Subject: Telescopic anvil loppers

Hello,

We supply tools to orchards and council parks teams. We want two-handed anvil loppers with telescopic arms, for crews who cut from the ground one minute and work inside a hedge the next. We expect to sell 40,000 a year.

They must take branches up to 35 mm thick. For the hardest wood, allow 4 kN at the middle of the edge. With the arms fully out, that cut should need no more than 250 N at each hand, pushed square to the arm. Some users will push 250 N on a branch that won't give, and nothing may bend. The tool should last 20,000 full-size cuts. Shut, the gap between edge and anvil should be no more than 0.1 mm, or the last fibres hang on.

Fully out, the tool should be at least 800 mm long. Fully in and shut, it must fit our van rack, which is 750 mm long and 400 mm wide, and hang from a 6 mm peg. The arms should change length by at least 200 mm, in steps of 20 mm or less, so that both are easily set alike. Each must hold 500 N along the arm at every setting, and release under a gloved thumb with no more than 15 N. Total mass is 2.2 kg at most.

The loppers live outdoors, in rain, sap and grit. Crews must be able to take up wear in the joints with ordinary metric keys and spanners.

The maker is a garden-tool works. Dies and moulds are fine at this volume, but it has no vacuum coating plant, and assembly is by hand at benches with small presses.

Regards,
Purchasing, hand tools

---

**What the cut asks of the hands**

A force square to the middle of the edge acts about 58 mm from the blade's pivot. I take 60 mm, so 4 kN there is a moment of 240 N·m. The other load case is 250 N at each hand on a branch that does not give. The middle of the grip is 654 mm below the shoulder of the plate that carries the arm, so that case bends the arm's root with 250 × 0.654 = 164 N·m.

**Why one pivot is not enough**

A single pivot is simplest. With the hand 745 mm from it, the cut takes 240 / 0.745 = 322 N, which is too much. To reach 250 N, the hand must sit 960 mm from the pivot. The tool is then about 1.13 m long, has to shorten by 380 mm to fit the rack, and loads the arm's root with about 220 N·m.

I use a four-bar linkage instead. The left arm, a carrier plate and the anvil are one rigid body. The right arm ends in a drive lever, which pushes the blade's tail through a short link. The lever turns 86° while the blade turns 45°. The ratio is lowest near mid-stroke, at about 1.8, so each hand needs 240 / 1.8 / 0.745 = 179 N.

**Two layers of plate and four equal joints**

Blade and lever lie in front, carrier and link behind, all 5 mm thick. With the jaws shut, the link's line passes 49.7 mm from the blade's pivot, so the link carries 240 / 0.0497 = 4.8 kN. Added to the edge force, that puts about 8.1 kN on the blade's pivot.

Every joint uses the same bolt, with a plain 10.35 mm shoulder through the front plate and most of the rear one, in reamed 10.5 mm holes. Its shear is 8,100 / 84 = 96 MPa, and about 165 MPa with 250 N at the hands. The shoulder is 9.2 mm long in a 10.1 mm stack, so the locknut can close the joint as it wears. A 6 mm key and a 16 mm spanner do that.

Carrier, lever and link are C45, hardened and tempered to between 42 and 46 HRC. The carrier's jaw has a 12 mm radius at its root, where I estimate 480 MPa in the rated cut.

**A hard edge on a soft bed**

The blade is 42CrMo4 at 54 HRC, honed to 25°, with hard chrome against wear and sap, since vacuum coats are out. Its edge and the anvil's bed are the same 52 mm arc. The anvil is die-cast aluminium, soft enough to spare the edge. Two toothed rims beside the bed keep the branch from sliding out.

The anvil's lip sits on the carrier's edge and passes the cutting force straight into it. The M8 and M6 screws only hold the anvil on. In clearance holes they could let it slip under 4 kN.

**From steel plate into aluminium tube**

Two 4 mm rivets, 19.5 mm apart, could carry the arm's bending, but each would see about 8 kN, or 320 MPa in double shear. That is too much for soft rivets. So each plate ends in a tang 21 mm wide, whose edges are pressed into a 20.9 mm bore and carry the bending. A nylon filler packs the rest of the bore's depth, and the rivets only keep the tang in. The bending stress in the tang is 164,000 / (5 × 21² / 6) = 446 MPa, against a yield of about 1,150 MPa at 42 HRC.

The tang prises at the corners of the bore, so these are cleared by a shallow sweep of 2 mm radius rather than a notch.

**Arms that slide but cannot turn**

Round tubes would need a key to stop the grips turning. A faceted oval does it by shape: 26 × 18 mm for the inner tube, 30 × 22 mm for the outer. The tubes are 6061-T6 and weigh about 0.72 kg for both arms. Steel with half the section would weigh about 1.05 kg and take the tool to about 2.27 kg.

Below the tang, the inner tube sees 250 × 0.566 / 960 mm³ = 147 MPa, with its notches and groove taken off, against a yield of about 240 MPa. Fully out, the tubes still overlap by 125 mm. They have 0.5 mm of play a side and run on plastic: a lip in the lock housing above and an acetal plug below.

**A thumb press that lifts a pin**

A twist collar would need about 2.5 kN of grip to hold 500 N at a friction of 0.2, with wet gloves to tighten it. A sprung button in through holes lets grit into the tube, and the thumb must push it below the surface. I choose a pin that drops into closed notches, 2 mm deep and 10 mm apart.

The pin must come out as the thumb goes in, so a rocker joins them. The button's 3.5 mm becomes 3.5 × 11.5 / 14 = 2.9 mm at the pin. Spring, rocker tail and button stem share one axis, so the button does not cock. The spring's rate is 70,000 × 0.6⁴ / (8 × 6.4³ × 3.5) = 1.24 N/mm. That gives 5.4 N at rest and 9.8 N pressed.

A rivet through housing and outer tube ends in a 4.8 mm pilot, which runs in a closed groove in the back of the inner tube. It stops the travel 0.6 mm past each end notch's middle. The pin has 1.05 mm of play each way, so it drops in at both stops.

**Making 40,000 a year**

- The plates are blanked to one thickness with round corners, reamed at the pivots, then hardened. The blade keeps a 1.5 mm land at its edge through the quench.
- The tubes are sawn from extrusions, milled and drilled, then anodised.
- Anvil and rocker are die-cast; the anvil has draft and even walls.
- Joint bolts, lock pins and stop rivets are cold-headed, which limits how wide their heads can be.
- Housing, cap, button, plug, filler and ferrule are injection-moulded with draft.
- The grip is an ASA core, which takes glue, with a thermoplastic rubber pad moulded over it.

Washers, locknuts, anvil screws, tang rivets, spring pins and rocker pins are bought to standard sizes.

**Arms first, head last**

Peg the filler to the tang, press the inner tube over both, set the rivets and snap on the ferrule. Slide on the housing with its button, then fit the plug and its pin. Build the lock on its cap at the bench. With the outer tube in a press nest, slide the inner tube in, set the lock on the outer tube, bring the housing down over it and press the stop rivet. Glue on the grip.

Then lay up anvil, left arm, link, right arm and blade, and fit the bolts. Run each locknut up until its joint just turns freely. Shut the blade on the anvil before tightening the anvil's screws. Last, back the carrier's jaw in a nest, so that it cannot bend, and press the blade into its bed until the edge nips 0.1 mm paper along its whole length.

**Check against the brief**

- 35 mm branch: met. The open jaws take about 41 mm, 60 mm from the pivot.
- 250 N at each hand, arms out: met, 179 N at most before friction. With the arms in, the same cut takes about 270 N.
- No bending at 250 N: to be tested. Tang and tube hold by the sums above. With the load on the very tip, I estimate 1,100 MPa at the jaw's root, so the plate is tempered to 42 HRC or more, and even then the margin is small. If samples bend, the carrier's jaw must be made wider at its root.
- 20,000 cuts: to be tested. The bore's corners have a finite life, estimated at 39,000 cuts with a loose tang. The tangs are not ground after hardening, so their fit will scatter from slightly loose to about 0.3 mm tight. First samples should be tested loose.
- 0.1 mm shut gap: missed, until tests prove the pressing at the bench. The gap is nil as drawn, but the cast bed cannot be adjusted, so a head that has only been bolted up may exceed it. That is why each blade is pressed into its bed until the gap is nowhere over 0.1 mm; the force this takes, and what it does to the edge, have to be tested.
- Length: met, about 920 mm out and 674 mm in.
- Width: met, about 270 mm with the arms in.
- 6 mm peg: met. The triangular hanging hole passes more than 8 mm.
- Change of length: met, 250 mm in 10 mm steps.
- 500 N along the arm: met. The pin sees 33 MPa in shear and at most 500 × 2.65 / 8.4 = 158 MPa in bending, where 304 yields at about 200 MPa. The notch sees 500 / (4.4 × 1.8) = 63 MPa, and the outer tube's wall 45 MPa, where the tubes yield at about 240 MPa. Against either end of the travel the stop rivet takes the load instead, at 28 MPa in shear. The price of easy catching is up to 2.1 mm of end play, and the notches are shallow because the wall there is only 2.95 mm.
- 15 N at the thumb: met when clean, 9.8 N plus friction, with no pull on the arm. Friction, sap and grit in the lock may together add no more than 5.2 N, which has to be tested.
- 2.2 kg: met, about 1.94 kg by estimate.
- Taking up wear: met for end play, with a 6 mm key and a 16 mm spanner. Wear in the pivot holes cannot be taken up, which is a miss. Bushes that crews can change would cure it, but need larger holes and more parts: do you want them, or may a tool with worn holes be replaced? How such bushes would sit fast in the plates, yet come out with a key and a spanner, has still to be worked out, and the model has none.
- Rain, sap and grit: to be tested. The joints are greased, not sealed.

design.py (build123d, millimetres) builds the pieces and their assembly, and ends with product, the parts list, where each made piece names the folder of its shop programs. Its other words: bodies: what moves as one, the first standing still; joins: how the copies of a body hold; joints: a tree, each at 0 in the pose drawn; after: joints that move first; holds_by: the pair that keeps a setting, or hand, or load; stops: copies that meet at the end of a range; loops: pins that close a linkage; springs: their two ends; order: each copy with the way it comes from, and how far; show: about six seconds of the product at work; stands: false if it is held, hung or bolted down; along: threaded on before the wire is fixed; yearly: how many are made in a year; spec: the ratings, loads, sizes and flows of such a product. Part 1 of 2:

FILE: design.py
from functools import cache
from math import copysign, cos, radians, sin, tan

from build123d import *


DRAFT = 0.6  # degrees, along the long cores of the mouldings
LEAN = tan(radians(DRAFT))
BASE, HANGING = (Align.CENTER, Align.CENTER, Align.MIN), (Align.CENTER, Align.CENTER, Align.MAX)

# Head: x to the right of the centre line, y up from the blade's pivot, z toward the front
HEAD_HEIGHT = 820
PLATE, PLATE_GAP = 5, 0.1  # the gap is paint and grease
FRONT, REAR = PLATE_GAP / 2, -PLATE_GAP / 2  # the plates' faces that run on each other
A, B, C, D = (-20, 0), (-5, -57.5), (26.5, 11), (27.5, -21.5)  # blade pivot, blade tail, lever pivot, crank pin
OPEN = 86  # the lever's nose meets the blade's flank
ARM_X, ARM_Y, SPLAY = 37, -79.5, 9.4  # where each arm leaves its plate, and its angle
PLATE_WIDTH, LEVER_LENGTH, LINK_WIDTH = 33, 105, 22.5
TANG_WIDTH, TANG_LENGTH, TANG_PRESS = 21, 88, 0.1  # its edges are pressed into the tube
TANG_SLOPE, TANG_R = (-2.5, 1.5), 10  # where the shoulder starts and ends, and its root's radius
PEGS_AT, PEG_HOLE, PEG_D, PEG_LENGTH = (58, 76), 6.5, 6.2, 3  # the filler's pegs in the tang
PIVOT_HOLE = 10.5
EDGE_CENTRE, EDGE_R = (-46, 55.5), 52
BEVEL_FROM, BEVEL_TO, BEVEL_WIDTH, RUN_OUT_R = -38.5, 75, 23, 3  # the bevels run out in a radius at the heel, past the anvil's bed
EDGE_Z, EDGE_LAND, HONED_LAND, HONE_ANGLE = 1.2, 0.6, 0.06, 12.5
BEVEL_RISE = (PLATE - EDGE_Z - EDGE_LAND / 2) / BEVEL_WIDTH
ANVIL_WIDTH, ANVIL_GROOVE, ANVIL_DRAFT = 10, 4, 2
SEAT_CENTRE, SEAT_R, THROAT_R = (-46, 53), 57, 12  # the carrier's edge, which backs the anvil's lip up to its tip, and the radius at its root
ANVIL_MID = FRONT + EDGE_Z
POCKET_DEPTH, POCKET_DRAFT, POCKET_R, LARGE_BOSS, SMALL_SEAT = 3, 6, 0.6, 16, 12.5
TOOTH_HEIGHT, TOOTH_STEP, TEETH = 1.6, 4.5, 17
ANVIL_SCREWS = {6: ((15.5, 73.5), 6.6, 5), 8: ((21.5, 46), 9, 4)}  # thread: place, hole, height of the seat
BOLT_HEAD, BOLT_HEAD_HEIGHT, BOLT_RIM, SOCKET, SOCKET_DEPTH = 20, 4, 1.2, 6, 3  # for a 6 mm hexagon key
SHOULDER, SHOULDER_LENGTH, HEAD_PLAY = 10.35, 9.2, 0.05  # plain through both plates, and short of the rear face, so that the nut sets the joint
BOLT_D, BOLT_LENGTH, BOLT_THREAD = 10, 25.5, 14.7
WASHERS = {6: (6.4, 1.6), 10: (10.5, 2)}  # ISO 7089 thread: bore, thickness

# Arms: x across, y toward the back, z up the arm; places are measured down from the plate's shoulder
TUBE_WIDTH, TUBE_FLAT, TUBE_R = 26, 14.5, 2
TUBE_DEPTH, TUBE_SIDE, BORE_WIDTH, BORE_DEPTH = 18, 11, TANG_WIDTH - TANG_PRESS, 2 * PLATE + PLATE_GAP
CHANNEL_WIDTH, CHANNEL_DEPTH = 12, 1
OUTER_GROW, TUBE_PLAY, GUIDE_PLAY = 2, 0.5, 0.15  # the outer tube's outside, its bore and the plastic guides, each a side
INNER_AT, INNER_LENGTH, OUTER_LENGTH = 7, 431, 399
NOTCH_WIDTH, NOTCH_LENGTH, NOTCH_DEPTH, NOTCH_X, NOTCH_PITCH, NOTCHES = 5, 6.5, 2, 3, 10, 32  # the notches are milled slots
RIVETS_AT, RIVET_D, RIVET_HOLE, RIVET_GRIP, RIVET_SEAT = (18, 37.5), 4, 4.2, 13, 10  # the seats leave room for the snap
TRAVEL, GROOVE_WIDTH, GROOVE_DEPTH = 250, 6, 2.8  # closed stop groove in the back
PLUG_HEAD, PLUG_STEM, PLUG_PIN_AT, PIN_D, PLUG_PIN_LENGTH = 8, 16, 8, 3, 16
FERRULE_LENGTH, FERRULE_WALL = 48, 1.3  # ferrule and lock housing taper by the draft
BARB_AT, BARB_WIDTH, BARB_HEIGHT = 6, 3, 0.6  # the ferrule's barb snaps into the lower rivet's seat
CRUSH, FERRULE_RIBS, GRIP_RIBS = 0.04, (0.8, 16), (3.2, 155)  # width and length of the ribs that centre a tube in a drafted socket

# Lock: places are measured down from the housing's top
HOUSING_AT, HOUSING_LENGTH, HOUSING_WIDTH, HOUSING_FLAT, HOUSING_EDGE = 310, 55, 35, 19.5, 1.5
HOUSING_FRONT, HOUSING_BACK, HOUSING_FACET, END_WALL = -25, 14.5, 6, 3
CEILING, CEILING_WIDTH, LEDGE, CHAMBER_WIDTH = -22.5, 19, -19.5, 26.6  # the chamber, with a ledge at each side for the button's tabs
OUTER_AT, TUBE_FACE = HOUSING_AT + END_WALL, TUBE_DEPTH / 2 + OUTER_GROW
BUTTON_AT, BUTTON_D, BUTTON_TOP_D = 22.5, 21, 15
BUTTON_TOP, BUTTON_WALL, BUTTON_TRAVEL, BUTTON_PLAY, STEM_THICK, STEM_WIDTH = -29.8, 2, 3.5, 0.2, 1.6, 4.5
BUTTON_BORE, GUIDE_RIB, GUIDE_RIB_X = BUTTON_D + 2 * BUTTON_PLAY, 1.8, 6  # two ribs and the cap carry the bore on down to the tube
TAB_WIDTH = 5
TAB_Y = LEDGE - (BUTTON_AT - END_WALL - TAB_WIDTH / 2) * LEAN
CAP, CAP_PLAY, TRAY_AT, TRAY_WIDTH, TRAY_HEIGHT, TRAY_FLOOR = 2, 0.1, 29, 19.2, 11.6, 1  # the cap's end wall, and its tray that carries the lock
TRAY_PEG, TRAY_HOLE, BOSS_D, BOSS_HEIGHT = 4.2, 4.3, 8.5, 3.7  # its peg in the outer tube, and its guide for the lock pin
PIVOT_AT, PIVOT_Y, HUB_D, HUB_BORE, HUB_LENGTH, PIVOT_LENGTH, PIVOT_PRESS = 36.5, -18, 5.2, 3.1, 13.6, 26, 0.03  # the rocker's pin is captive between the chamber's walls
TAIL_WIDTH, TAIL_Y, TAIL_THICK, TAIL_PLAY = 8, -22, 1.4, 0.4  # the rocker's tail lies between button and spring, on their axis
FORK_WIDTH, FORK_Y, NOSE_D, ROCKER_SWING = 7, -16.5, 1.9, 14.7
LOCK_AT, LOCK_HOLE, LOCK_D, LOCK_CHAMFER, LOCK_LIFT = 48, 4.5, 4.4, 0.2, 2.9
LOCK_TIP = -TUBE_DEPTH / 2 + CHANNEL_DEPTH + NOTCH_DEPTH
NECK_D, NECK_LENGTH, LOCK_HEAD, LOCK_HEAD_HEIGHT = 3.55, 2.1, 6, 1
SPRING_D, SPRING_WIRE, SPRING_COILS, SPRING_FREE, SPRING_PEG = 7, 0.6, 3.5, 13, 5.2
SPRING_FOOT, SPRING_TOP = -TUBE_FACE - TRAY_FLOOR, TAIL_Y + TAIL_THICK
STOP_AT, STOP_D, STOP_HOLE, STOP_LENGTH, STOP_HEAD, STOP_HEAD_HEIGHT, BACK_RIB = 30, 5, 4.95, 8, 8.5, 1.6, 1.2  # drive rivet in the back, between two ribs that bear on the tube
PILOT_D, PILOT_LENGTH, PILOT_CONE = 4.8, 2.4, 0.3  # the rivet's tip passes freely through both holes, so that only the knurl is pressed
OVERRUN = (GROOVE_WIDTH - PILOT_D) / 2  # less than the lock pin's play in a notch, so that it drops in at both stops

# Grip: x toward the other arm; places are measured down from its top
GRIP_AT, SLEEVE_WALL = 560, 1.5
GRIP_FLOOR = OUTER_AT + OUTER_LENGTH - GRIP_AT
# place at x = 0, slope across, outer side, inner side, half depth
GRIP_ROWS = [(20, 1.05, -18.5, 17.5, 13.6), (23.5, 1.03, -20.5, 18.5, 14.9), (29, 0.95, -22, 19.3, 15.8), (38, 0.7, -22, 19.3, 16.1),
             (50, 0.35, -21.5, 19, 16), (62, 0.1, -22, 18.3, 15.8), (75, 0, -23.5, 17.5, 15.7), (88, 0, -24, 17.2, 15.6), (101, 0, -24.3, 17, 15.5),
             (114, 0, -23.5, 17, 15.4), (127, 0, -23.3, 17.3, 15.3), (140, 0, -22.3, 17.8, 15.2), (152, 0, -22.3, 18.6, 14.6), (161, 0, -21.3, 19.4, 13.2),
             (169, 0, -17.3, 20.3, 10.9), (176, 0, -11.5, 20.8, 8.4), (182, 0, -4, 21, 6.1), (186, 0, 3, 20, 4), (187.7, 0, 9, 17.5, 2.6)]
NOSE_ROWS = [(150, 0, -16, 18, 12.2), (161, 0, -16, 18, 11), (170, 0, -14, 18, 8.6), (178, 0, -7, 18, 5.7), (184.5, 0, 3, 18, 2.8)]  # the core under the pad, past the tube
HOLLOW_ROWS = [(150, 0, -13.7, 14.8, 9.6), (166, 0, -10, 14.7, 7.6), (183, 0, 6, 14.6, 2)]
EYE_WALL = [(-30, 166.3, 0), (5.2, 166.3, 2), (5.8, 200, 0), (-30, 200, 0)]  # the hollow stops short of the hanging hole
PAD_LINE = [(-26, 8, 0), (-10.5, 24, 12), (-10, 49, 12), (4, 65, 14), (0.5, 112, 200), (4.5, 156, 150), (13.5, 194, 0), (-30, 194, 0), (-30, 8, 0)]
FINGERS_AT, FINGER_PITCH, FINGER_WIDTH, FINGER_REACH, FINGER_DEPTH = 60, 30.5, 13.5, -8.5, 0.8
HANG_HOLE = [(-12.5, 169, 2), (2.5, 168.5, 2.5), (3, 184, 2)]


def polar(centre, radius, angle):
    return centre[0] + radius * cos(radians(angle)), centre[1] + radius * sin(radians(angle))


def tangent_corner(centre, radius, angle, half_turn, fillet):
    """Where two tangents to a circle meet."""
    return (*polar(centre, radius / cos(radians(half_turn)), angle), fillet)


def on_arm(side, across, down):
    """A point of the left (-1) or right (1) arm, in the head's plane."""
    return polar(polar((side * ARM_X, ARM_Y), down, side * SPLAY - 90), across, side * SPLAY)


def mirrored(half):
    """An outline from one half, and its mirror image across x = 0."""
    return half + [(-x, y, r) for x, y, r in half[::-1]]


def tang(side):
    left = [(-PLATE_WIDTH / 2, TANG_SLOPE[0], PLATE / 2), (-TANG_WIDTH / 2, TANG_SLOPE[1], TANG_R), (-TANG_WIDTH / 2, TANG_LENGTH, PLATE / 2)]
    return [(*on_arm(side, x, down), r) for x, down, r in mirrored(left)]


# Outlines as corners: x, y, radius
EDGE, SEAT = (EDGE_CENTRE, EDGE_R), (SEAT_CENTRE, SEAT_R)
BLADE = [tangent_corner(*EDGE, -39, 3, 2.5), tangent_corner(*EDGE, 5, 41, EDGE_R), tangent_corner(*EDGE, 49, 3, 1.5),
         (-24.5, 86, 22), (-40, 8, 12), (-12.8, -71.8, 11.5), (8.6, -66.5, 11.5)]
CARRIER = [*tang(-1), (*on_arm(-1, 13, -53), 10), (41.5, 1, 14), (37.5, 44, 60), (21.2, 92.8, 46), tangent_corner(*SEAT, 58.5, 11, 2.5),
           tangent_corner(*SEAT, 14, 34, SEAT_R), tangent_corner(*SEAT, -29, 9, THROAT_R), (*on_arm(-1, -PLATE_WIDTH / 2, -99.5), 15)]
LEVER = [*tang(1), (*on_arm(1, PLATE_WIDTH / 2, -LEVER_LENGTH), 13), (*on_arm(1, -PLATE_WIDTH / 2, -LEVER_LENGTH), 16)]
ANVIL = [(-14.5, 93.5, 1), (-9, 101, 5), (22, 93.5, 48), (39.8, 41.5, 3), (0.5, 20.5, 2), (-6, 28.5, 1), (-12, 60, 1)]
REBATE = [tangent_corner(*SEAT, 58, 6, 0), tangent_corner(*SEAT, 16, 36, SEAT_R), *CARRIER[-2:-1], (-20, CARRIER[-2][1] - 1, 0), (-20, 0, 0), (60, 0, 0), (60, 120, 0)]
POCKETS = [[(1, 94, 1.5), (11, 88.5, 12), (16.5, 82.5, 1), (9, 80.5, 1.5)],
           [(12.3, 65, 1.5), (18.5, 64, 8), (24.5, 68.5, 1.5), (33, 43, 4), (8, 29, 1.5), (13, 48, 40)]]
LINK_LENGTH = (Vector(D) - Vector(B)).length
LINK = [(x * (LINK_LENGTH + LINK_WIDTH) / 2, y * LINK_WIDTH / 2, 11) for x, y in ((-1, -1), (1, -1), (1, 1), (-1, 1))]


def outline(corners):
    with BuildSketch(mode=Mode.PRIVATE) as shape:
        Polygon(*[c[:2] for c in corners], align=None)
        for x, y, radius in corners:
            if radius:
                fillet(shape.vertices().sort_by_distance((x, y, 0))[0], radius)
    face = shape.face()
    return face if face.normal_at().Z > 0 else -face


def oval(grow=0.0, channel=None):
    """The tubes' faceted section, grown all round; channel is true if it has the front channel."""
    facet = Vector(TUBE_WIDTH - TUBE_FLAT, TUBE_DEPTH - TUBE_SIDE).normalized()
    flat, side = TUBE_FLAT / 2 + grow * facet.Y / (1 + facet.X), TUBE_SIDE / 2 + grow * facet.X / (1 + facet.Y)
    x, y, r = TUBE_WIDTH / 2 + grow, TUBE_DEPTH / 2 + grow, TUBE_R + grow
    step = [(CHANNEL_WIDTH / 2 - grow - CHANNEL_DEPTH / 2 + k * CHANNEL_DEPTH, -y + (1 - k) * CHANNEL_DEPTH, 0.4) for k in (0, 1)] if channel else []
    return mirrored([*step, (flat, -y, r), (x, -side, r), (x, side, r), (flat, y, r)])


@cache
def socket(grow, depth, ribs):
    """The room for a tube in a moulding, from z = 0 up: drafted, with a straight crush rib on each facet and side."""
    width, length = ribs
    with BuildPart(mode=Mode.PRIVATE) as room:
        extrude(Pos(0, 0, depth) * -outline(oval(grow + depth * LEAN)), depth, taper=DRAFT)
        with BuildSketch():
            for side in outline(oval(grow - CRUSH)).edges().filter_by(GeomType.LINE).filter_by(Axis.X, reverse=True):
                with Locations(Plane(side @ 0.5, side % 0.5, (0, 0, 1))):
                    Rectangle(width, 2 * OUTER_GROW)
            add(outline(oval(grow - CRUSH)), mode=Mode.SUBTRACT)
        extrude(amount=length, mode=Mode.SUBTRACT)
    return room.part


def plate(corners, holes):
    with BuildPart(mode=Mode.PRIVATE) as blank:
        with BuildSketch():
            add(outline(corners))
            for at, d in holes:
                with Locations(at):
                    Circle(d / 2, mode=Mode.SUBTRACT)
        extrude(amount=PLATE)
    return blank.part


def rivet_holes(side):
    return [(on_arm(side, 0, down), RIVET_HOLE) for down in RIVETS_AT]


def peg_holes(side):
    return [(on_arm(side, 0, down), PEG_HOLE) for down in PEGS_AT]


def ground(z, rise):
    """What the wheel takes off along the edge: a bevel that rises from z, and runs out at the heel in the wheel's corner radius."""
    floor = [(EDGE_R - inward, z + inward * rise) for inward in (-RUN_OUT_R, BEVEL_WIDTH + RUN_OUT_R)]
    with BuildPart(mode=Mode.PRIVATE) as wheel:
        with BuildSketch(Plane(EDGE_CENTRE, polar((0, 0), 1, BEVEL_FROM), polar((0, 0), 1, BEVEL_FROM - 90))):
            Polygon(*floor, *[(r, height + copysign(PLATE, rise)) for r, height in floor[::-1]], align=None)
        revolve(axis=Axis(EDGE_CENTRE, (0, 0, 1)), revolution_arc=BEVEL_TO - BEVEL_FROM)
        fillet(wheel.edges().sort_by_distance((*polar(*EDGE, BEVEL_FROM), z))[0], RUN_OUT_R)
    return wheel.part


def make_blade():
    slope = tan(radians(HONE_ANGLE))
    with BuildPart() as blade:
        add(plate(BLADE, [(A, PIVOT_HOLE), (B, PIVOT_HOLE)]))
        # The wide bevel on the front, and the edge, honed from both sides
        for land, rise in ((EDGE_LAND, BEVEL_RISE), (HONED_LAND, slope), (-HONED_LAND, -slope)):
            add(ground(EDGE_Z + land / 2, rise), mode=Mode.SUBTRACT)
    return blade.part


def make_carrier():
    return plate(CARRIER, [(A, PIVOT_HOLE), (C, PIVOT_HOLE), *[(at, hole) for at, hole, _ in ANVIL_SCREWS.values()], *rivet_holes(-1), *peg_holes(-1)])


def make_lever():
    return plate(LEVER, [(C, PIVOT_HOLE), (D, PIVOT_HOLE), *rivet_holes(1), *peg_holes(1)])


def make_link():
    return plate(LINK, [((side * LINK_LENGTH / 2, 0), PIVOT_HOLE) for side in (-1, 1)])


def make_anvil():
    top = ANVIL_MID + ANVIL_WIDTH / 2
    (small, _, small_seat), (large, _, large_seat) = ANVIL_SCREWS.values()
    with BuildPart() as anvil:
        extrude(Pos(0, 0, top) * outline(ANVIL), -ANVIL_WIDTH / 2, taper=-ANVIL_DRAFT)
        mirror(about=Plane.XY.offset(ANVIL_MID))
        # Two toothed rims, and between them the bed on which the edge lands
        with BuildSketch(Plane.XY.offset(ANVIL_MID)):
            with Locations(EDGE_CENTRE):
                Circle(EDGE_R - TOOTH_HEIGHT)
                with PolarLocations(EDGE_R - TOOTH_HEIGHT - 0.5, TEETH, -30, TEETH * TOOTH_STEP):
                    Circle(TOOTH_HEIGHT + 0.1)
        extrude(amount=ANVIL_WIDTH, both=True, mode=Mode.SUBTRACT)
        with Locations((*EDGE_CENTRE, ANVIL_MID)):
            Cylinder(EDGE_R, ANVIL_GROOVE, mode=Mode.SUBTRACT)
        # Rebate for the carrier; its lip takes the cutting force
        with BuildSketch(Plane.XY.offset(REAR)):
            add(outline(REBATE))
        extrude(amount=-PLATE, taper=-DRAFT, mode=Mode.SUBTRACT)
        # Two pockets, the screws' seats and their cored holes
        for pocket in POCKETS:
            room = extrude(Pos(0, 0, top - POCKET_DEPTH) * outline(pocket), POCKET_DEPTH, taper=-POCKET_DRAFT, mode=Mode.PRIVATE).solid()
            add(room.fillet(POCKET_R, room.faces().sort_by(Axis.Z)[0].edges()), mode=Mode.SUBTRACT)
        with BuildSketch(Plane.XY.offset(top - POCKET_DEPTH)):
            with Locations(large):
                Circle(LARGE_BOSS / 2)
        extrude(amount=large_seat - top + POCKET_DEPTH)
        with BuildSketch(Plane.XY.offset(small_seat)):
            with Locations(small):
                Circle(SMALL_SEAT / 2)
        extrude(amount=POCKET_DEPTH, taper=-POCKET_DRAFT, mode=Mode.SUBTRACT)
        for at, hole, seat in ANVIL_SCREWS.values():
            with Locations((*at, REAR)):
                Cone(hole / 2, hole / 2 + 0.5, seat - REAR, align=BASE, mode=Mode.SUBTRACT)
    return anvil.part


def bolt_section(thread=BOLT_D):
    tip, r, plain = -BOLT_LENGTH, thread / 2, BOLT_THREAD - BOLT_LENGTH
    with BuildSketch(mode=Mode.PRIVATE) as section:
        with BuildLine():
            Polyline((SOCKET * 0.7, BOLT_HEAD_HEIGHT), (0, BOLT_HEAD_HEIGHT), (0, tip), (r - 0.6, tip), (r, tip + 0.6), (r, plain - 0.7), (BOLT_D / 2, plain), (BOLT_D / 2, -SHOULDER_LENGTH),
                     (SHOULDER / 2, -SHOULDER_LENGTH), (SHOULDER / 2, 0), (BOLT_HEAD / 2, 0), (BOLT_HEAD / 2, BOLT_RIM))
            RadiusArc((BOLT_HEAD / 2, BOLT_RIM), (SOCKET * 0.7, BOLT_HEAD_HEIGHT), -14)
        make_face()
        fillet(section.vertices().sort_by_distance((SHOULDER / 2, 0, 0))[0], 0.2)
    return section.face()


def hex_socket(across, top, depth):
    with BuildPart(mode=Mode.PRIVATE) as key:
        with BuildSketch(Plane.XY.offset(top)):
            RegularPolygon(across / 2, 6, major_radius=False)
        extrude(amount=-depth)
    return key.part


def make_joint_bolt():
    with BuildPart() as bolt:
        with BuildSketch(Plane.XZ):
            add(bolt_section())
        revolve(axis=Axis.Z)
        add(hex_socket(SOCKET, BOLT_HEAD_HEIGHT, SOCKET_DEPTH), mode=Mode.SUBTRACT)
    return bolt.part


def from_front(y):
    """A sketch plane across the arm at y, facing the front: its x is the arm's x, its y the arm's z."""
    return Plane.XZ.offset(-y)


def bore(places, d, y0, y1):
    """Takes round holes from y0 to y1 out of the piece that is being built."""
    extrude([from_front(y1) * Pos(at) * Face(Wire.make_circle(d / 2)) for at in places], y1 - y0, dir=(0, -1, 0), mode=Mode.SUBTRACT)


RELIEF_LENGTH, RELIEF_AT, RELIEF_DEPTH, RELIEF_R, CORNER_DEPTH, CORNER_R = 4.5, 2, 0.9, 2, 0.25, 0.4  # the bore clears the tang's corners in a long, shallow sweep, with no notch where the tang prises the wall
CORNER_RELIEF = [(BORE_WIDTH / 2 - x, BORE_DEPTH / 2 + y, r) for x, y, r in ((RELIEF_LENGTH, 0, RELIEF_R), (RELIEF_AT, RELIEF_DEPTH, RELIEF_R), (0, CORNER_DEPTH, CORNER_R))]
INNER_BORE = mirrored([(x, -y, r) for x, y, r in CORNER_RELIEF] + CORNER_RELIEF[::-1])
NOTCH_Z = [INNER_AT - HOUSING_AT - LOCK_AT + k * NOTCH_PITCH for k in range(NOTCHES)]
RIVET_Z = [INNER_AT - down for down in RIVETS_AT]
GROOVE_Z = INNER_AT - HOUSING_AT - STOP_AT

def make_inner_tube():
    face, rivets = TUBE_DEPTH / 2, [(0, z) for z in RIVET_Z]
    with BuildPart() as tube:
        with BuildSketch():
            add(outline(oval(channel=True)))
            add(outline(INNER_BORE), mode=Mode.SUBTRACT)
        extrude(amount=-INNER_LENGTH)
        with BuildSketch(from_front(-face)):
            with Locations([(NOTCH_X, z) for z in NOTCH_Z]):
                SlotOverall(NOTCH_LENGTH, NOTCH_WIDTH, rotation=90)
        extrude(amount=-CHANNEL_DEPTH - NOTCH_DEPTH, mode=Mode.SUBTRACT)
        bore(rivets, RIVET_HOLE, -face, face)
        bore(rivets, RIVET_SEAT, -face, -RIVET_GRIP / 2)
        bore(rivets, RIVET_SEAT, RIVET_GRIP / 2, face)
        bore([(0, PLUG_PIN_AT - INNER_LENGTH)], PIN_D, -face, face)
        with BuildSketch(from_front(face)):
            with Locations((0, GROOVE_Z + TRAVEL / 2)):
                SlotCenterToCenter(TRAVEL, GROOVE_WIDTH, rotation=90)
        extrude(amount=GROOVE_DEPTH, mode=Mode.SUBTRACT)
    return tube.part

def make_outer_tube():
    with BuildPart() as tube:
        with BuildSketch():
            add(outline(oval(OUTER_GROW)))
            add(outline(oval(TUBE_PLAY, channel=True)), mode=Mode.SUBTRACT)
        extrude(amount=-OUTER_LENGTH)
        bore([(NOTCH_X, END_WALL - LOCK_AT)], LOCK_HOLE, -TUBE_FACE, 0)
        bore([(0, END_WALL - PIVOT_AT)], TRAY_HOLE, -TUBE_FACE, 0)
        bore([(0, END_WALL - STOP_AT)], STOP_HOLE, 0, TUBE_FACE)
    return tube.part


FILLER_WIDTH, FILLER_LENGTH, FILLER_THICK, FILLER_WALL = TANG_WIDTH - 0.5, TANG_LENGTH - INNER_AT, BORE_DEPTH - PLATE + CRUSH, 2
FILLER_LEAD = 1.5  # the lead-in reaches full height on the end wall, which meets the bore's flat first


def make_filler():  # pegged to the tang, and pressed into the tube with it
    rivets, pegs = [(0, z) for z in RIVET_Z], [(0, INNER_AT - down) for down in PEGS_AT]
    with BuildPart() as filler:
        with BuildSketch():
            with Locations((0, -FILLER_LENGTH / 2)):
                RectangleRounded(FILLER_WIDTH, FILLER_LENGTH, 1)
        extrude(amount=FILLER_THICK, taper=1.5)
        with BuildSketch(Plane.YZ.offset(-FILLER_WIDTH)):  # lead-in
            Polygon((-FILLER_LENGTH, FILLER_THICK - 0.8), (FILLER_LEAD - FILLER_LENGTH, FILLER_THICK), (-FILLER_LENGTH, FILLER_THICK), align=None)
        extrude(amount=2 * FILLER_WIDTH, mode=Mode.SUBTRACT)
        with BuildSketch(Plane.XY.offset(FILLER_THICK)):
            with Locations((0, -FILLER_LENGTH / 2)):
                RectangleRounded(FILLER_WIDTH - 2 * FILLER_WALL, FILLER_LENGTH - 2 * FILLER_WALL, 1.5)
            with Locations(rivets + pegs):
                Circle(RIVET_HOLE / 2 + FILLER_WALL, mode=Mode.SUBTRACT)
                Rectangle(FILLER_WIDTH, 1.6, mode=Mode.SUBTRACT)
        extrude(amount=FILLER_WALL + 0.2 - FILLER_THICK, mode=Mode.SUBTRACT)
        with Locations(pegs):
            Cylinder(PEG_D / 2, PEG_LENGTH, align=HANGING)
        with Locations([(*at, -PEG_LENGTH) for at in rivets + pegs]):
            Cone(RIVET_HOLE / 2 - 0.1, RIVET_HOLE / 2 + 0.1, PEG_LENGTH + FILLER_THICK, align=BASE, mode=Mode.SUBTRACT)
    return filler.part


@cache
def ferrule_room():
    """The ferrule's bore, from the barb up."""
    face = TUBE_DEPTH / 2
    with BuildPart(mode=Mode.PRIVATE) as room:
        add(socket(0, FERRULE_LENGTH - BARB_AT, FERRULE_RIBS))
        with BuildSketch(Plane.YZ):
            Polygon((face + 1, 0), (face + 1, 4), (face - BARB_HEIGHT, 0.5), (face - BARB_HEIGHT, 0), align=None)
        extrude(amount=BARB_WIDTH / 2, both=True, mode=Mode.SUBTRACT)
    return Pos(0, 0, BARB_AT) * room.part


def make_ferrule():
    with BuildPart() as ferrule:
        extrude(outline(oval(FERRULE_WALL)), FERRULE_LENGTH, taper=-DRAFT)
        extrude(outline(oval(BARB_AT * LEAN)), BARB_AT, taper=DRAFT, mode=Mode.SUBTRACT)
        add(ferrule_room(), mode=Mode.SUBTRACT)
    return ferrule.part


@cache
def plug_hollow():
    with BuildPart(mode=Mode.PRIVATE) as hollow:
        with BuildSketch(Plane.XY.offset(-PLUG_HEAD)):
            RectangleRounded(BORE_WIDTH - 4, BORE_DEPTH - 4, 1)
        extrude(amount=PLUG_HEAD + PLUG_STEM - 2, taper=1)
        extrude(Pos(0, 0, -PLUG_HEAD) * outline(oval(-1.9)), PLUG_HEAD - 2, taper=1)
    return hollow.part


def make_guide_plug():  # its tapered stem is driven tight into the inner tube; its head stands proud of that and runs in the outer one
    with BuildPart() as plug:
        extrude(outline(oval(TUBE_PLAY - GUIDE_PLAY - PLUG_HEAD * LEAN, channel=True)), -PLUG_HEAD, taper=-DRAFT)
        with BuildSketch():
            RectangleRounded(BORE_WIDTH + 2 * CRUSH, BORE_DEPTH + 2 * CRUSH, 1)
        extrude(amount=PLUG_STEM, taper=DRAFT)
        add(plug_hollow(), mode=Mode.SUBTRACT)
        bore([(0, PLUG_PIN_AT)], PIN_D, -BORE_DEPTH, BORE_DEPTH)
    return plug.part


HOUSING = mirrored([(HOUSING_FLAT / 2, HOUSING_FRONT, 3), (HOUSING_WIDTH / 2, HOUSING_FRONT + HOUSING_FACET, 3), (HOUSING_WIDTH / 2, HOUSING_BACK - HOUSING_FACET, 5), (8.3, HOUSING_BACK, 5)])
CHAMBER = mirrored([(CEILING_WIDTH / 2, CEILING, 0.3), (CEILING_WIDTH / 2, LEDGE, 0.8), (CHAMBER_WIDTH / 2, LEDGE, 0.8), (CHAMBER_WIDTH / 2, 0, 0)])


@cache
def housing_room():
    """The outer tube's socket, the lock's chamber in front of it, and the lip that guides the inner tube."""
    depth = HOUSING_LENGTH - END_WALL
    with BuildPart(mode=Mode.PRIVATE) as ribs:
        with BuildSketch(Plane.XY.offset(-END_WALL)):
            with Locations([(side * GUIDE_RIB_X, HOUSING_FRONT) for side in (-1, 1)]):
                Rectangle(GUIDE_RIB, -HOUSING_FRONT - TUBE_FACE - BUTTON_PLAY, align=(Align.CENTER, Align.MIN))
        extrude(amount=END_WALL - BUTTON_AT, taper=DRAFT)
        bore([(0, -BUTTON_AT)], BUTTON_BORE, BUTTON_TOP, 0)
    with BuildPart(mode=Mode.PRIVATE) as room:
        for section in (oval(OUTER_GROW + CRUSH), CHAMBER):
            extrude(Pos(0, 0, -END_WALL) * outline(section), -depth, taper=-DRAFT)
        add(ribs.part, mode=Mode.SUBTRACT)
        with Locations([(side * STOP_HEAD / 2, TUBE_FACE, -END_WALL) for side in (-1, 1)]):
            Box(BACK_RIB, 1, STOP_AT + STOP_D, align=(Align.CENTER, Align.MIN, Align.MAX), mode=Mode.SUBTRACT)
        extrude(outline(oval(GUIDE_PLAY, channel=True)), -END_WALL)
    return room.part


def make_lock_housing():
    with BuildPart() as housing:
        extrude(outline(HOUSING), -HOUSING_LENGTH, taper=-DRAFT)
        ends = housing.faces().sort_by(Axis.Z)
        fillet(ends[0].edges() + ends[-1].edges(), HOUSING_EDGE)
        bore([(0, -BUTTON_AT)], BUTTON_BORE, BUTTON_TOP, PIVOT_Y)
        add(housing_room(), mode=Mode.SUBTRACT)
        bore([(0, -STOP_AT)], STOP_HOLE, 0, HOUSING_BACK)
        bore([(0, -STOP_AT)], STOP_HEAD + 0.5, HOUSING_BACK, HOUSING_BACK + 1)
    return housing.part


def make_housing_cap():  # z from the outer tube's face toward the front; the lock is built on its tray, and the housing slides over it
    end, button, pivot = CAP - HOUSING_LENGTH, (0, -BUTTON_AT), (0, -PIVOT_AT)
    across = Pos(0, end, -TUBE_FACE) * Rot(-90, 0, 0)
    with BuildPart() as cap:
        # The end wall fills the chamber's mouth
        with BuildSketch():
            with Locations((0, end - CAP / 2)):
                Rectangle(CHAMBER_WIDTH + 2 * ((HOUSING_LENGTH - END_WALL - CAP) * LEAN - CAP_PLAY), CAP)
        extrude(amount=TRAY_HEIGHT, taper=DRAFT)
        extrude(cap.faces().sort_by(Axis.Z)[0], 2.5, taper=DRAFT)
        mouth = offset(outline(CHAMBER), (HOUSING_LENGTH - END_WALL - CAP) * LEAN - CAP_PLAY / 2, mode=Mode.PRIVATE) - outline(oval(OUTER_GROW))
        extrude(across * mouth, CAP, both=True, mode=Mode.INTERSECT)
        # Two cheeks for the rocker's pin; their ends guide the button
        with BuildSketch():
            with Locations((0, -TRAY_AT)):
                Rectangle(TRAY_WIDTH, HOUSING_LENGTH - TRAY_AT, align=(Align.CENTER, Align.MAX))
        extrude(amount=TRAY_HEIGHT, taper=DRAFT)
        with Locations(button):
            Cone(BUTTON_BORE / 2 - 0.05, BUTTON_BORE / 2 + 0.06, TRAY_HEIGHT, align=BASE, mode=Mode.SUBTRACT)
        with BuildSketch(Plane.XY.offset(TRAY_FLOOR)):
            with Locations((0, end)):
                RectangleRounded(HUB_LENGTH + 0.2, -end - PIVOT_AT + HUB_D / 2 + 0.2, 0.5, align=(Align.CENTER, Align.MIN))
            with Locations(pivot):
                Rectangle(TAIL_WIDTH + TAIL_PLAY, BUTTON_D)
        extrude(amount=TRAY_HEIGHT, taper=-DRAFT, mode=Mode.SUBTRACT)
        # A tongue with the spring's peg
        with BuildSketch():
            SlotArc(Edge.make_line(button, pivot), TAIL_WIDTH)
        extrude(amount=TRAY_FLOOR)
        with Locations((*button, TRAY_FLOOR)):
            Cone(SPRING_PEG / 2, SPRING_PEG / 2 - 0.3, 1.8, align=BASE)
        # The lock pin's guide, the peg in the tube, and the holes for the rocker's pin
        with BuildSketch():
            with Locations((NOTCH_X - BOSS_D / 2, BOSS_D / 2 - LOCK_AT)):
                RectangleRounded(BOSS_D + 1, BOSS_D + 1.8, 1, align=(Align.MIN, Align.MAX))
        extrude(amount=BOSS_HEIGHT, taper=1)
        with Locations((NOTCH_X, -LOCK_AT)):
            Cylinder(LOCK_D / 2 + GUIDE_PLAY, BOSS_HEIGHT, align=BASE, mode=Mode.SUBTRACT)
        with Locations(pivot):
            Cylinder(TRAY_PEG / 2, CAP, align=HANGING)
        with Locations((*pivot, -PIVOT_Y - TUBE_FACE)):
            Cylinder((PIN_D - PIVOT_PRESS) / 2, PIVOT_LENGTH, rotation=(0, 90, 0), mode=Mode.SUBTRACT)
    return cap.part


BUTTON_FOOT = TAB_Y + TUBE_FACE + BUTTON_TRAVEL  # heights on the button, from its tabs' face toward the front
BUTTON_HEIGHT = TAB_Y - BUTTON_TOP


@cache
def button_hollow():
    """The inside, with a gate in the skirt for the rocker's tail, and a round-ended stem that presses on it."""
    ceiling, edge = BUTTON_HEIGHT - BUTTON_WALL, TAB_Y - TAIL_Y + STEM_THICK / 2
    with BuildPart(mode=Mode.PRIVATE) as hollow:
        with BuildSketch(Plane.XY.offset(ceiling)):
            Circle(BUTTON_D / 2 - BUTTON_WALL - 0.1)
        extrude(amount=BUTTON_FOOT - ceiling, taper=-1)
        with BuildSketch(Plane.XY.offset(BUTTON_FOOT)):
            Rectangle(TAIL_WIDTH + 2 * TAIL_PLAY, BUTTON_D / 2 + 2, align=(Align.CENTER, Align.MAX))
        extrude(amount=TAB_Y - CEILING - BUTTON_FOOT + 1.8, taper=DRAFT)
        with BuildSketch(Plane.YZ):
            with Locations((0, edge)):
                Circle(STEM_THICK / 2)
            add(outline(mirrored([(STEM_THICK / 2, edge, 0), (STEM_THICK / 2 + 0.1, ceiling, 0)])))
        extrude(amount=STEM_WIDTH / 2, both=True, mode=Mode.SUBTRACT)
    return hollow.part


def make_button():
    r, rim = BUTTON_D / 2, BUTTON_HEIGHT - 1.8
    with BuildPart() as button:
        with BuildSketch(Plane.XZ):
            add(outline([(0, BUTTON_FOOT, 0), (r + BUTTON_FOOT * LEAN, BUTTON_FOOT, 0.5), (r, 0, 0), (r - rim * LEAN, rim, 1.5), (BUTTON_TOP_D / 2, BUTTON_HEIGHT, 1), (0, BUTTON_HEIGHT, 0)]))
        revolve(axis=Axis.Z)
        Box(BUTTON_D + 3, TAB_WIDTH, 1.2, align=HANGING)  # tabs behind the housing's ledges
        add(button_hollow(), mode=Mode.SUBTRACT)
    return button.part


# The middle lines of the rocker's arms as y, z, thickness, from their ends to the pivot
TAIL_LINE = [*[(TAIL_Y + TAIL_THICK / 2 - PIVOT_Y, PIVOT_AT - BUTTON_AT + side * TAIL_WIDTH / 2, TAIL_THICK) for side in (1, -1)], (0, 0, HUB_D - 0.2)]
FORK_LINE = [(FORK_Y - PIVOT_Y, PIVOT_AT - LOCK_AT, 1.3), (FORK_Y - PIVOT_Y - 0.5, -5, 2), (0, 0, HUB_D - 0.2)]


def rocker_casting():
    with BuildPart() as rocker:
        for line, x, width in ((TAIL_LINE, 0, TAIL_WIDTH), (FORK_LINE, NOTCH_X, FORK_WIDTH)):
            front, back = ([(y + side * thick / 2, z, 0) for y, z, thick in line] for side in (-1, 1))
            extrude(Plane.YZ.offset(x) * outline(front + back[::-1]), width / 2, both=True)
        Cylinder(HUB_D / 2, HUB_LENGTH, rotation=(0, 90, 0))
        with Locations((NOTCH_X, *FORK_LINE[0][:2])):
            Cylinder(NOSE_D / 2, FORK_WIDTH, rotation=(0, 90, 0))
        with BuildSketch(Plane.XZ):  # the fork's slot
            with Locations((NOTCH_X, PIVOT_AT - LOCK_AT - 1.4)):
                SlotCenterToCenter(5, NECK_D + 0.2, rotation=90)
        extrude(amount=HUB_D, both=True, mode=Mode.SUBTRACT)
        with BuildSketch(from_front(SPRING_TOP - PIVOT_Y)):  # the spring's peg
            with Locations((0, PIVOT_AT - BUTTON_AT)):
                Circle(SPRING_PEG / 2)
        extrude(amount=-1.5, taper=20)
    return rocker.part


def make_rocker():
    with BuildPart() as rocker:
        add(rocker_casting())
        Cylinder(HUB_BORE / 2, HUB_LENGTH, rotation=(0, 90, 0), mode=Mode.SUBTRACT)
    return rocker.part


KNURL_Z = PILOT_LENGTH + PILOT_CONE - STOP_LENGTH


def make_drive_rivet():  # a straight knurl bites into housing and outer tube; the plain, round pilot is the arm's stop
    with BuildPart() as rivet:
        Cylinder(PILOT_D / 2, STOP_LENGTH, align=HANGING)
        chamfer(rivet.edges().sort_by(Axis.Z)[0], LOCK_CHAMFER)
        Cylinder(STOP_D / 2, -KNURL_Z, align=HANGING)
        with Locations((0, 0, KNURL_Z)):
            Cone(PILOT_D / 2, STOP_D / 2, PILOT_CONE, align=HANGING)
        Cylinder(STOP_HEAD / 2, STOP_HEAD_HEIGHT, align=BASE)
        chamfer(rivet.edges().sort_by(Axis.Z)[-1], STOP_HEAD_HEIGHT / 2)
    return rivet.part


NECK_Z = LOCK_TIP - FORK_Y - NECK_LENGTH / 2


def make_lock_pin():
    with BuildPart() as pin:
        Cylinder(LOCK_D / 2, NECK_Z, align=BASE)
        chamfer(pin.edges().sort_by(Axis.Z)[0], LOCK_CHAMFER)
        Cylinder(NECK_D / 2, NECK_Z + NECK_LENGTH, align=BASE)
        with Locations((0, 0, NECK_Z + NECK_LENGTH)):
            Cylinder(LOCK_HEAD / 2, LOCK_HEAD_HEIGHT, align=BASE)
    return pin.part


def make_lock_spring():
    with BuildPart() as spring:
        Cylinder(SPRING_D / 2, SPRING_FOOT - SPRING_TOP, align=BASE)
        Cylinder(SPRING_D / 2 - SPRING_WIRE, SPRING_FOOT - SPRING_TOP, align=BASE, mode=Mode.SUBTRACT)
    return spring.part


def grip_loft(rows, under=0.0):
    """A smooth body through the rows, fuller on the inner side; under takes so much off all round."""
    def section(down, slope, x0, x1, depth):
        points = []
        for turn in range(9, 360, 18):
            c, s = cos(radians(turn)), sin(radians(turn))
            power = 0.76 - 0.12 * c
            x = (x0 + x1) / 2 + ((x1 - x0) / 2 - under) * copysign(abs(c) ** power, c)
            points.append(Vector(x, (depth - under) * copysign(abs(s) ** power, s), -down - slope * x))
        return Wire([Edge.make_spline(points, periodic=True, parameters=list(range(len(points) + 1)))])
    return Solid.make_loft([section(*row) for row in rows])


def through_grip(corners, draft=1):
    """An outline cut through from front and back, with draft."""
    half = extrude(Plane.XZ * outline([(x, -down, r) for x, down, r in corners]), 20, taper=-draft, mode=Mode.PRIVATE)
    return half + half.mirror(Plane.XZ)


@cache
def grip_room():
    with BuildPart(mode=Mode.PRIVATE) as room:
        with Locations((0, 0, -GRIP_FLOOR)):
            add(socket(OUTER_GROW, GRIP_FLOOR + 10, GRIP_RIBS))
        add(grip_loft(HOLLOW_ROWS))
        add(through_grip(EYE_WALL, 0), mode=Mode.SUBTRACT)
    return room.part


@cache
def pad_zone():
    """Where the rubber lies: outside the core's sleeve and nose, on the outer side of the seam."""
    with BuildPart(mode=Mode.PRIVATE) as zone:
        add(through_grip(PAD_LINE))
        front, side, *back = oval(OUTER_GROW + SLEEVE_WALL)[:4]
        sleeve = mirrored([front, side, (side[0] + 0.3, 0, 20), *back])
        extrude(Pos(0, 0, -GRIP_FLOOR - SLEEVE_WALL) * outline(sleeve), GRIP_FLOOR, taper=-DRAFT, mode=Mode.SUBTRACT)
        add(grip_loft(NOSE_ROWS), mode=Mode.SUBTRACT)
    return zone.part


@cache
def grip_body():
    """The whole grip's outside, with four finger hollows and the hanging hole."""
    with BuildPart(mode=Mode.PRIVATE) as fingers:
        with BuildSketch(Plane.XZ):
            with Locations([(FINGER_REACH, -FINGERS_AT - k * FINGER_PITCH) for k in range(4)]):
                RectangleRounded(30, FINGER_WIDTH, 6, align=(Align.MAX, Align.CENTER))
        extrude(amount=20, both=True)
        add(grip_loft(GRIP_ROWS[2:-2], FINGER_DEPTH), mode=Mode.SUBTRACT)
    with BuildPart(mode=Mode.PRIVATE) as body:
        add(grip_loft(GRIP_ROWS))
        add(fingers.part, mode=Mode.SUBTRACT)
        add(through_grip(HANG_HOLE), mode=Mode.SUBTRACT)
    return body.part


def make_grip_core():
    with BuildPart() as core:
        add(grip_body())
        add(pad_zone(), mode=Mode.SUBTRACT)
        add(grip_room(), mode=Mode.SUBTRACT)
    return core.part


def make_grip_pad():
    with BuildPart() as pad:
        add(grip_body())
        add(pad_zone(), mode=Mode.INTERSECT)
    return pad.part


# Bought parts

def make_button_screw(d, head, socket_size, length=20):  # ISO 7380
    with BuildPart() as screw:
        with BuildSketch(Plane.XZ):
            with BuildLine():
                Polyline((socket_size * 0.62, 0.55 * d), (0, 0.55 * d), (0, -length), (d / 2 - 0.6, -length), (d / 2, 0.6 - length), (d / 2, 0), (head / 2, 0), (head / 2, d / 12))
                RadiusArc((head / 2, d / 12), (socket_size * 0.62, 0.55 * d), -d)
            make_face()
        revolve(axis=Axis.Z)
        add(hex_socket(socket_size, 0.55 * d, 0.35 * d), mode=Mode.SUBTRACT)
    return screw.part


def make_locknut(d, across, hexagon, height):
    with BuildPart() as nut:
        with BuildSketch():
            RegularPolygon(across / 2, 6, major_radius=False)
        extrude(amount=hexagon)
        Cylinder(0.47 * across, height, align=BASE)
        fillet(nut.edges().sort_by(Axis.Z)[-1], 0.07 * across)
        Hole(d / 2)
    return nut.part


def make_washer(d):  # ISO 7089
    hole, thick = WASHERS[d]
    with BuildPart() as washer:
        Cylinder(d, thick, align=BASE)
        Hole(hole / 2)
    return washer.part


def make_dowel(d, length):  # ISO 2338
    with BuildPart() as pin:
        Cylinder(d / 2, length, align=BASE)
        chamfer(pin.edges().filter_by(GeomType.CIRCLE), 0.05 * d)
    return pin.part


def make_spring_pin(d, length):  # ISO 8752, as it sits in its hole; free, it is 0.3 to 0.7 larger
    with BuildPart() as pin:
        Cylinder(d / 2, length, align=BASE)
        chamfer(pin.edges().filter_by(GeomType.CIRCLE), 0.05 * d)
        Hole(0.3 * d)
        Box(d, 0.1 * d, length, align=(Align.MIN, Align.CENTER, Align.MIN), mode=Mode.SUBTRACT)
    return pin.part

def make_rivet(d, grip):  # a solid rivet as set; before that, its shank is 1.5 d longer than the grip
    with BuildPart() as rivet:
        with BuildSketch(Plane.XZ):
            with BuildLine():
                Polyline((0, 0.6 * d), (0, -grip / 2), (d / 2, -grip / 2), (d / 2, 0), (0.875 * d, 0))
                TangentArc((0, 0.6 * d), (0.875 * d, 0), tangent=(1, 0))
            make_face()
        revolve(axis=Axis.Z)
        mirror(about=Plane.XY.offset(-grip / 2))
    return rivet.part


# Places in the product
HEAD = Pos(0, 0, HEAD_HEIGHT) * Rot(90, 0, 0)
ARMS = [Pos(side * ARM_X, 0, HEAD_HEIGHT + ARM_Y) * Rot(0, -side * SPLAY, 0) for side in (-1, 1)]
LOCKS = [arm * Pos(0, 0, -HOUSING_AT) for arm in ARMS]
GRIPS = [arm * Pos(0, 0, -GRIP_AT) * Rot(0, 0, turn) for arm, turn in zip(ARMS, (0, 180))]
FORWARD, BACKWARD = Rot(90, 0, 0), Rot(-90, 0, 0)
BOLTS = (A, C, B, D)

if __name__ == "__main__":
    bolt, washer, nut = make_joint_bolt(), make_washer(BOLT_D), make_locknut(BOLT_D, 16, 8.4, 11.4)

    inner, outer, filler, ferrule, plug = make_inner_tube(), make_outer_tube(), make_filler(), make_ferrule(), make_guide_plug()
    housing, cap, button, rocker, lock_pin = make_lock_housing(), make_housing_cap(), make_button(), make_rocker(), make_lock_pin()
    spring, stop, core, pad = make_lock_spring(), make_drive_rivet(), make_grip_core(), make_grip_pad()
    rivet, plug_pin, rocker_pin = make_rivet(RIVET_D, RIVET_GRIP), make_spring_pin(PIN_D, PLUG_PIN_LENGTH), make_dowel(PIN_D, PIVOT_LENGTH)
    (small, _, small_seat), (large, _, large_seat) = ANVIL_SCREWS.values()
    behind = Pos(0, 0, REAR - PLATE) * Rot(180, 0, 0)
    link_way = Vector(D) - Vector(B)
    assembly = Compound(children=[
        HEAD * Pos(0, 0, REAR - PLATE) * make_carrier(),  # Carrier-1
        HEAD * Pos(0, 0, FRONT) * make_blade(),  # Blade-1
        HEAD * Pos(0, 0, FRONT) * make_lever(),  # Drive lever-1
        HEAD * Location(Plane(Vector(*B, REAR - PLATE) + link_way / 2, link_way, (0, 0, 1))) * make_link(),  # Link-1
        HEAD * make_anvil(),  # Anvil-1
        *[HEAD * Pos(*at, FRONT + PLATE + HEAD_PLAY) * bolt for at in BOLTS],  # Joint bolt
        *[HEAD * Pos(at) * behind * washer for at in BOLTS],  # Washer M10
        *[HEAD * Pos(*at, -WASHERS[BOLT_D][1]) * behind * nut for at in BOLTS],  # Locknut M10
        HEAD * Pos(*large, large_seat) * make_button_screw(8, 14, 5),  # Anvil screw M8-1
        HEAD * Pos(large) * behind * make_locknut(8, 13, 6.8, 9.2),  # Locknut M8-1
        HEAD * Pos(*small, small_seat) * make_button_screw(6, 10.5, 4),  # Anvil screw M6-1
        HEAD * Pos(small) * behind * make_washer(6),  # Washer M6-1
        HEAD * Pos(*small, -WASHERS[6][1]) * behind * make_locknut(6, 10, 5.2, 7),  # Locknut M6-1
        *[arm * Pos(0, 0, -INNER_AT) * inner for arm in ARMS],  # Inner tube
        *[arm * Rot(0, 0, turn) * Pos(0, FRONT, -INNER_AT) * FORWARD * filler for arm, turn in zip(ARMS, (0, 180))],  # Tang filler
        *[arm * Pos(0, -RIVET_GRIP / 2, -down) * FORWARD * rivet for arm in ARMS for down in RIVETS_AT],  # Rivet
        *[arm * Pos(0, 0, -FERRULE_LENGTH) * ferrule for arm in ARMS],  # Ferrule
        *[arm * Pos(0, 0, -INNER_AT - INNER_LENGTH) * plug for arm in ARMS],  # Guide plug
        *[arm * Pos(0, (PLUG_PIN_LENGTH + CHANNEL_DEPTH) / 2, PLUG_PIN_AT - INNER_AT - INNER_LENGTH) * FORWARD * plug_pin for arm in ARMS],  # Plug pin
        *[arm * Pos(0, 0, -OUTER_AT) * outer for arm in ARMS],  # Outer tube
        *[lock * housing for lock in LOCKS],  # Lock housing
        *[lock * Pos(0, -TUBE_FACE, 0) * FORWARD * cap for lock in LOCKS],  # Housing cap
        *[lock * Pos(0, HOUSING_BACK, -STOP_AT) * BACKWARD * stop for lock in LOCKS],  # Drive rivet
        *[lock * Pos(0, TAB_Y, -BUTTON_AT) * FORWARD * button for lock in LOCKS],  # Button
        *[lock * Pos(0, PIVOT_Y, -PIVOT_AT) * rocker for lock in LOCKS],  # Rocker
        *[lock * Pos(-PIVOT_LENGTH / 2, PIVOT_Y, -PIVOT_AT) * Rot(0, 90, 0) * rocker_pin for lock in LOCKS],  # Rocker pin
        *[lock * Pos(NOTCH_X, LOCK_TIP, -LOCK_AT) * FORWARD * lock_pin for lock in LOCKS],  # Lock pin
        *[lock * Pos(0, SPRING_FOOT, -BUTTON_AT) * FORWARD * spring for lock in LOCKS],  # Lock spring
        *[grip * core for grip in GRIPS],  # Grip core
        *[grip * pad for grip in GRIPS],  # Grip pad
    ])


def point(place, x=0.0, y=0.0, z=0.0):
    return [round(v, 4) for v in (place * Pos(x, y, z)).position]


def way(place, x=0.0, y=0.0, z=0.0):
    return [round(v, 6) for v in (place * Pos(x, y, z)).position - place.position]


def made(folder, material, finish):
    return {"folder": folder, "material": material, "finish": finish}


def stainless(name, grams):
    return {"bought": name, "material": "stainless steel 304", "finish": "stainless steel", "grams": grams}


TO_FRONT, TO_BACK = [0, -1, 0], [0, 1, 0]
SIDES = [(1, "left", "frame", ARMS[0], LOCKS[0]), (2, "right", "lever", ARMS[1], LOCKS[1])]


def fixed_arm(n):
    return [f"{name}-{n}" for name in ("Inner tube", "Tang filler", "Ferrule", "Guide plug", "Plug pin")] + [f"Rivet-{2 * n - 1}", f"Rivet-{2 * n}"]


def bolted(n):
    return [f"Joint bolt-{n}", f"Washer M10-{n}", f"Locknut M10-{n}"]


def put(names, direction, travel, **more):
    return {"put": [names] if isinstance(names, str) else names, "from": direction, "travel": travel, **more}


def arm_groups(n, side, arm):
    """Each arm is finished on its plate before the head is bolted together."""
    up, down = way(arm, z=1), way(arm, z=-1)
    raised = {f"{name}-{n}": way(arm, z=60) for name in ("Lock housing", "Button")}
    return [
        {"group": f"{side} housing", "steps": [{"put": [f"Lock housing-{n}"]}, {"put": [f"Button-{n}"], "path": [way(arm, y=13), way(arm, z=-60)]}]},
        {"group": f"{side} upper arm", "steps": [
            {"put": [("Carrier-1", "Drive lever-1")[n - 1]]},
            put(f"Tang filler-{n}", (TO_FRONT, TO_BACK)[n - 1], 10),
            put(f"Inner tube-{n}", down, 100),
            put([f"Rivet-{2 * n - 1}", f"Rivet-{2 * n}"], TO_FRONT, 25),  # drawn as set: the second head is closed in place
            put(f"Ferrule-{n}", down, 450),
            put(f"@{side} housing", down, 150),
            put(f"Guide plug-{n}", down, 35),
            put(f"Plug pin-{n}", TO_BACK, 25)]},
        {"group": f"{side} fork", "steps": [{"put": [f"Rocker-{n}"]}, put(f"Lock pin-{n}", down, 10)]},
        {"group": f"{side} lock", "steps": [
            {"put": [f"Housing cap-{n}"]},
            put(f"Lock spring-{n}", TO_FRONT, 15),
            put(f"@{side} fork", TO_FRONT, 25),
            put(f"Rocker pin-{n}", way(arm, x=1), 30)]},
        {"group": f"{side} grip", "steps": [{"put": [f"Grip core-{n}"]}, put(f"Grip pad-{n}", way(arm, x=2 * n - 3), 40)]},  # the pad is moulded in place
        {"group": f"{side} arm", "steps": [
            {"put": [f"Outer tube-{n}"]},  # held in the press's nest, which takes the drive rivet's force
            put(f"@{side} upper arm", up, 150),
            put(f"@{side} lock", TO_FRONT, 15, aside=raised),
            put(f"Drive rivet-{n}", TO_BACK, 15),
            put(f"@{side} grip", down, 170)]},
    ]


product = {
    "name": "Telescopic compound-lever anvil loppers",
    "yearly": 40000,
    "pieces": {
        "Carrier": made("carrier", "steel C45", "black paint"),
        "Blade": made("blade", "alloy steel 42CrMo4", "#c9a24a hard chrome"),
        "Drive lever": made("drive_lever", "steel C45", "black paint"),
        "Link": made("link", "steel C45", "black paint"),
        "Anvil": made("anvil", "aluminium A380", "#9a9c9f paint"),
        "Joint bolt": made("joint_bolt", "bolt steel 23MnB4", "zinc steel"),
        "Inner tube": made("inner_tube", "aluminium 6061-T6", "aluminium"),
        "Outer tube": made("outer_tube", "aluminium 6061-T6", "aluminium"),
        "Tang filler": made("tang_filler", "PA6-GF30", "black plastic"),
        "Ferrule": made("ferrule", "PP", "black plastic"),
        "Guide plug": made("guide_plug", "acetal (POM)", "black plastic"),
        "Lock housing": made("lock_housing", "PA6-GF30", "black plastic"),
        "Housing cap": made("housing_cap", "PA6-GF30", "black plastic"),
        "Button": made("button", "PA6", "#6e6e6e plastic"),
        "Rocker": made("rocker", "zinc", "zinc"),
        "Drive rivet": made("drive_rivet", "stainless steel 304", "stainless steel"),
        "Lock pin": made("lock_pin", "stainless steel 304", "stainless steel"),
        "Lock spring": made("lock_spring", "stainless steel 304", "stainless steel"),
        "Grip core": made("grip_core", "ASA", "#5c5f61 plastic"),
        "Grip pad": made("grip_pad", "TPE", "#262628 plastic"),
        "Washer M10": {"bought": "ISO7089 M10"},
        "Washer M6": {"bought": "ISO7089 M6"},
        "Locknut M10": {"bought": "ISO7040 M10"},
        "Locknut M8": {"bought": "ISO7040 M8"},
        "Locknut M6": {"bought": "ISO7040 M6"},
        "Anvil screw M8": {"bought": "ISO7380 M8x20", "finish": "zinc steel"},
        "Anvil screw M6": {"bought": "ISO7380 M6x20", "finish": "zinc steel"},
        "Rivet": {"bought": f"RIVET {RIVET_D}x{RIVET_GRIP}"},
        "Plug pin": stainless(f"slotted spring pin ISO 8752 {PIN_D} x {PLUG_PIN_LENGTH}", 0.6),
        "Rocker pin": stainless(f"ISO2338 {PIN_D}x{PIVOT_LENGTH}", 1.4),
    },
    "bodies": {
        "frame": ["Carrier-1", *fixed_arm(1), *bolted(1), *bolted(2)],
        "blade": ["Blade-1"],
        "lever": ["Drive lever-1", *fixed_arm(2)],
        "link": ["Link-1", *bolted(3), *bolted(4)],
        **{f"{side} {body}": [f"{name}-{n}" for name in names] for n, side, *_ in SIDES for body, names in {
            "handle": ["Outer tube", "Lock housing", "Housing cap", "Drive rivet", "Rocker pin", "Lock spring", "Grip core", "Grip pad"],
            "button": ["Button"], "rocker": ["Rocker"], "pin": ["Lock pin"]}.items()},
    },
    "joins": [[f"{a}-{n}", f"{b}-{n}", how] for n in (1, 2) for a, b, how in [
        ("Ferrule", "Inner tube", "snap"), ("Guide plug", "Inner tube", "press"), ("Plug pin", "Inner tube", "press"),
        ("Drive rivet", "Lock housing", "press"), ("Drive rivet", "Outer tube", "press"), ("Rocker pin", "Housing cap", "press"),
        ("Grip core", "Outer tube", "glue"),  # polyurethane fills the socket between the ribs that centre the tube
        ("Grip pad", "Grip core", "overmould")]] + [["Carrier-1", "Inner tube-1", "press"], ["Drive lever-1", "Inner tube-2", "press"]],
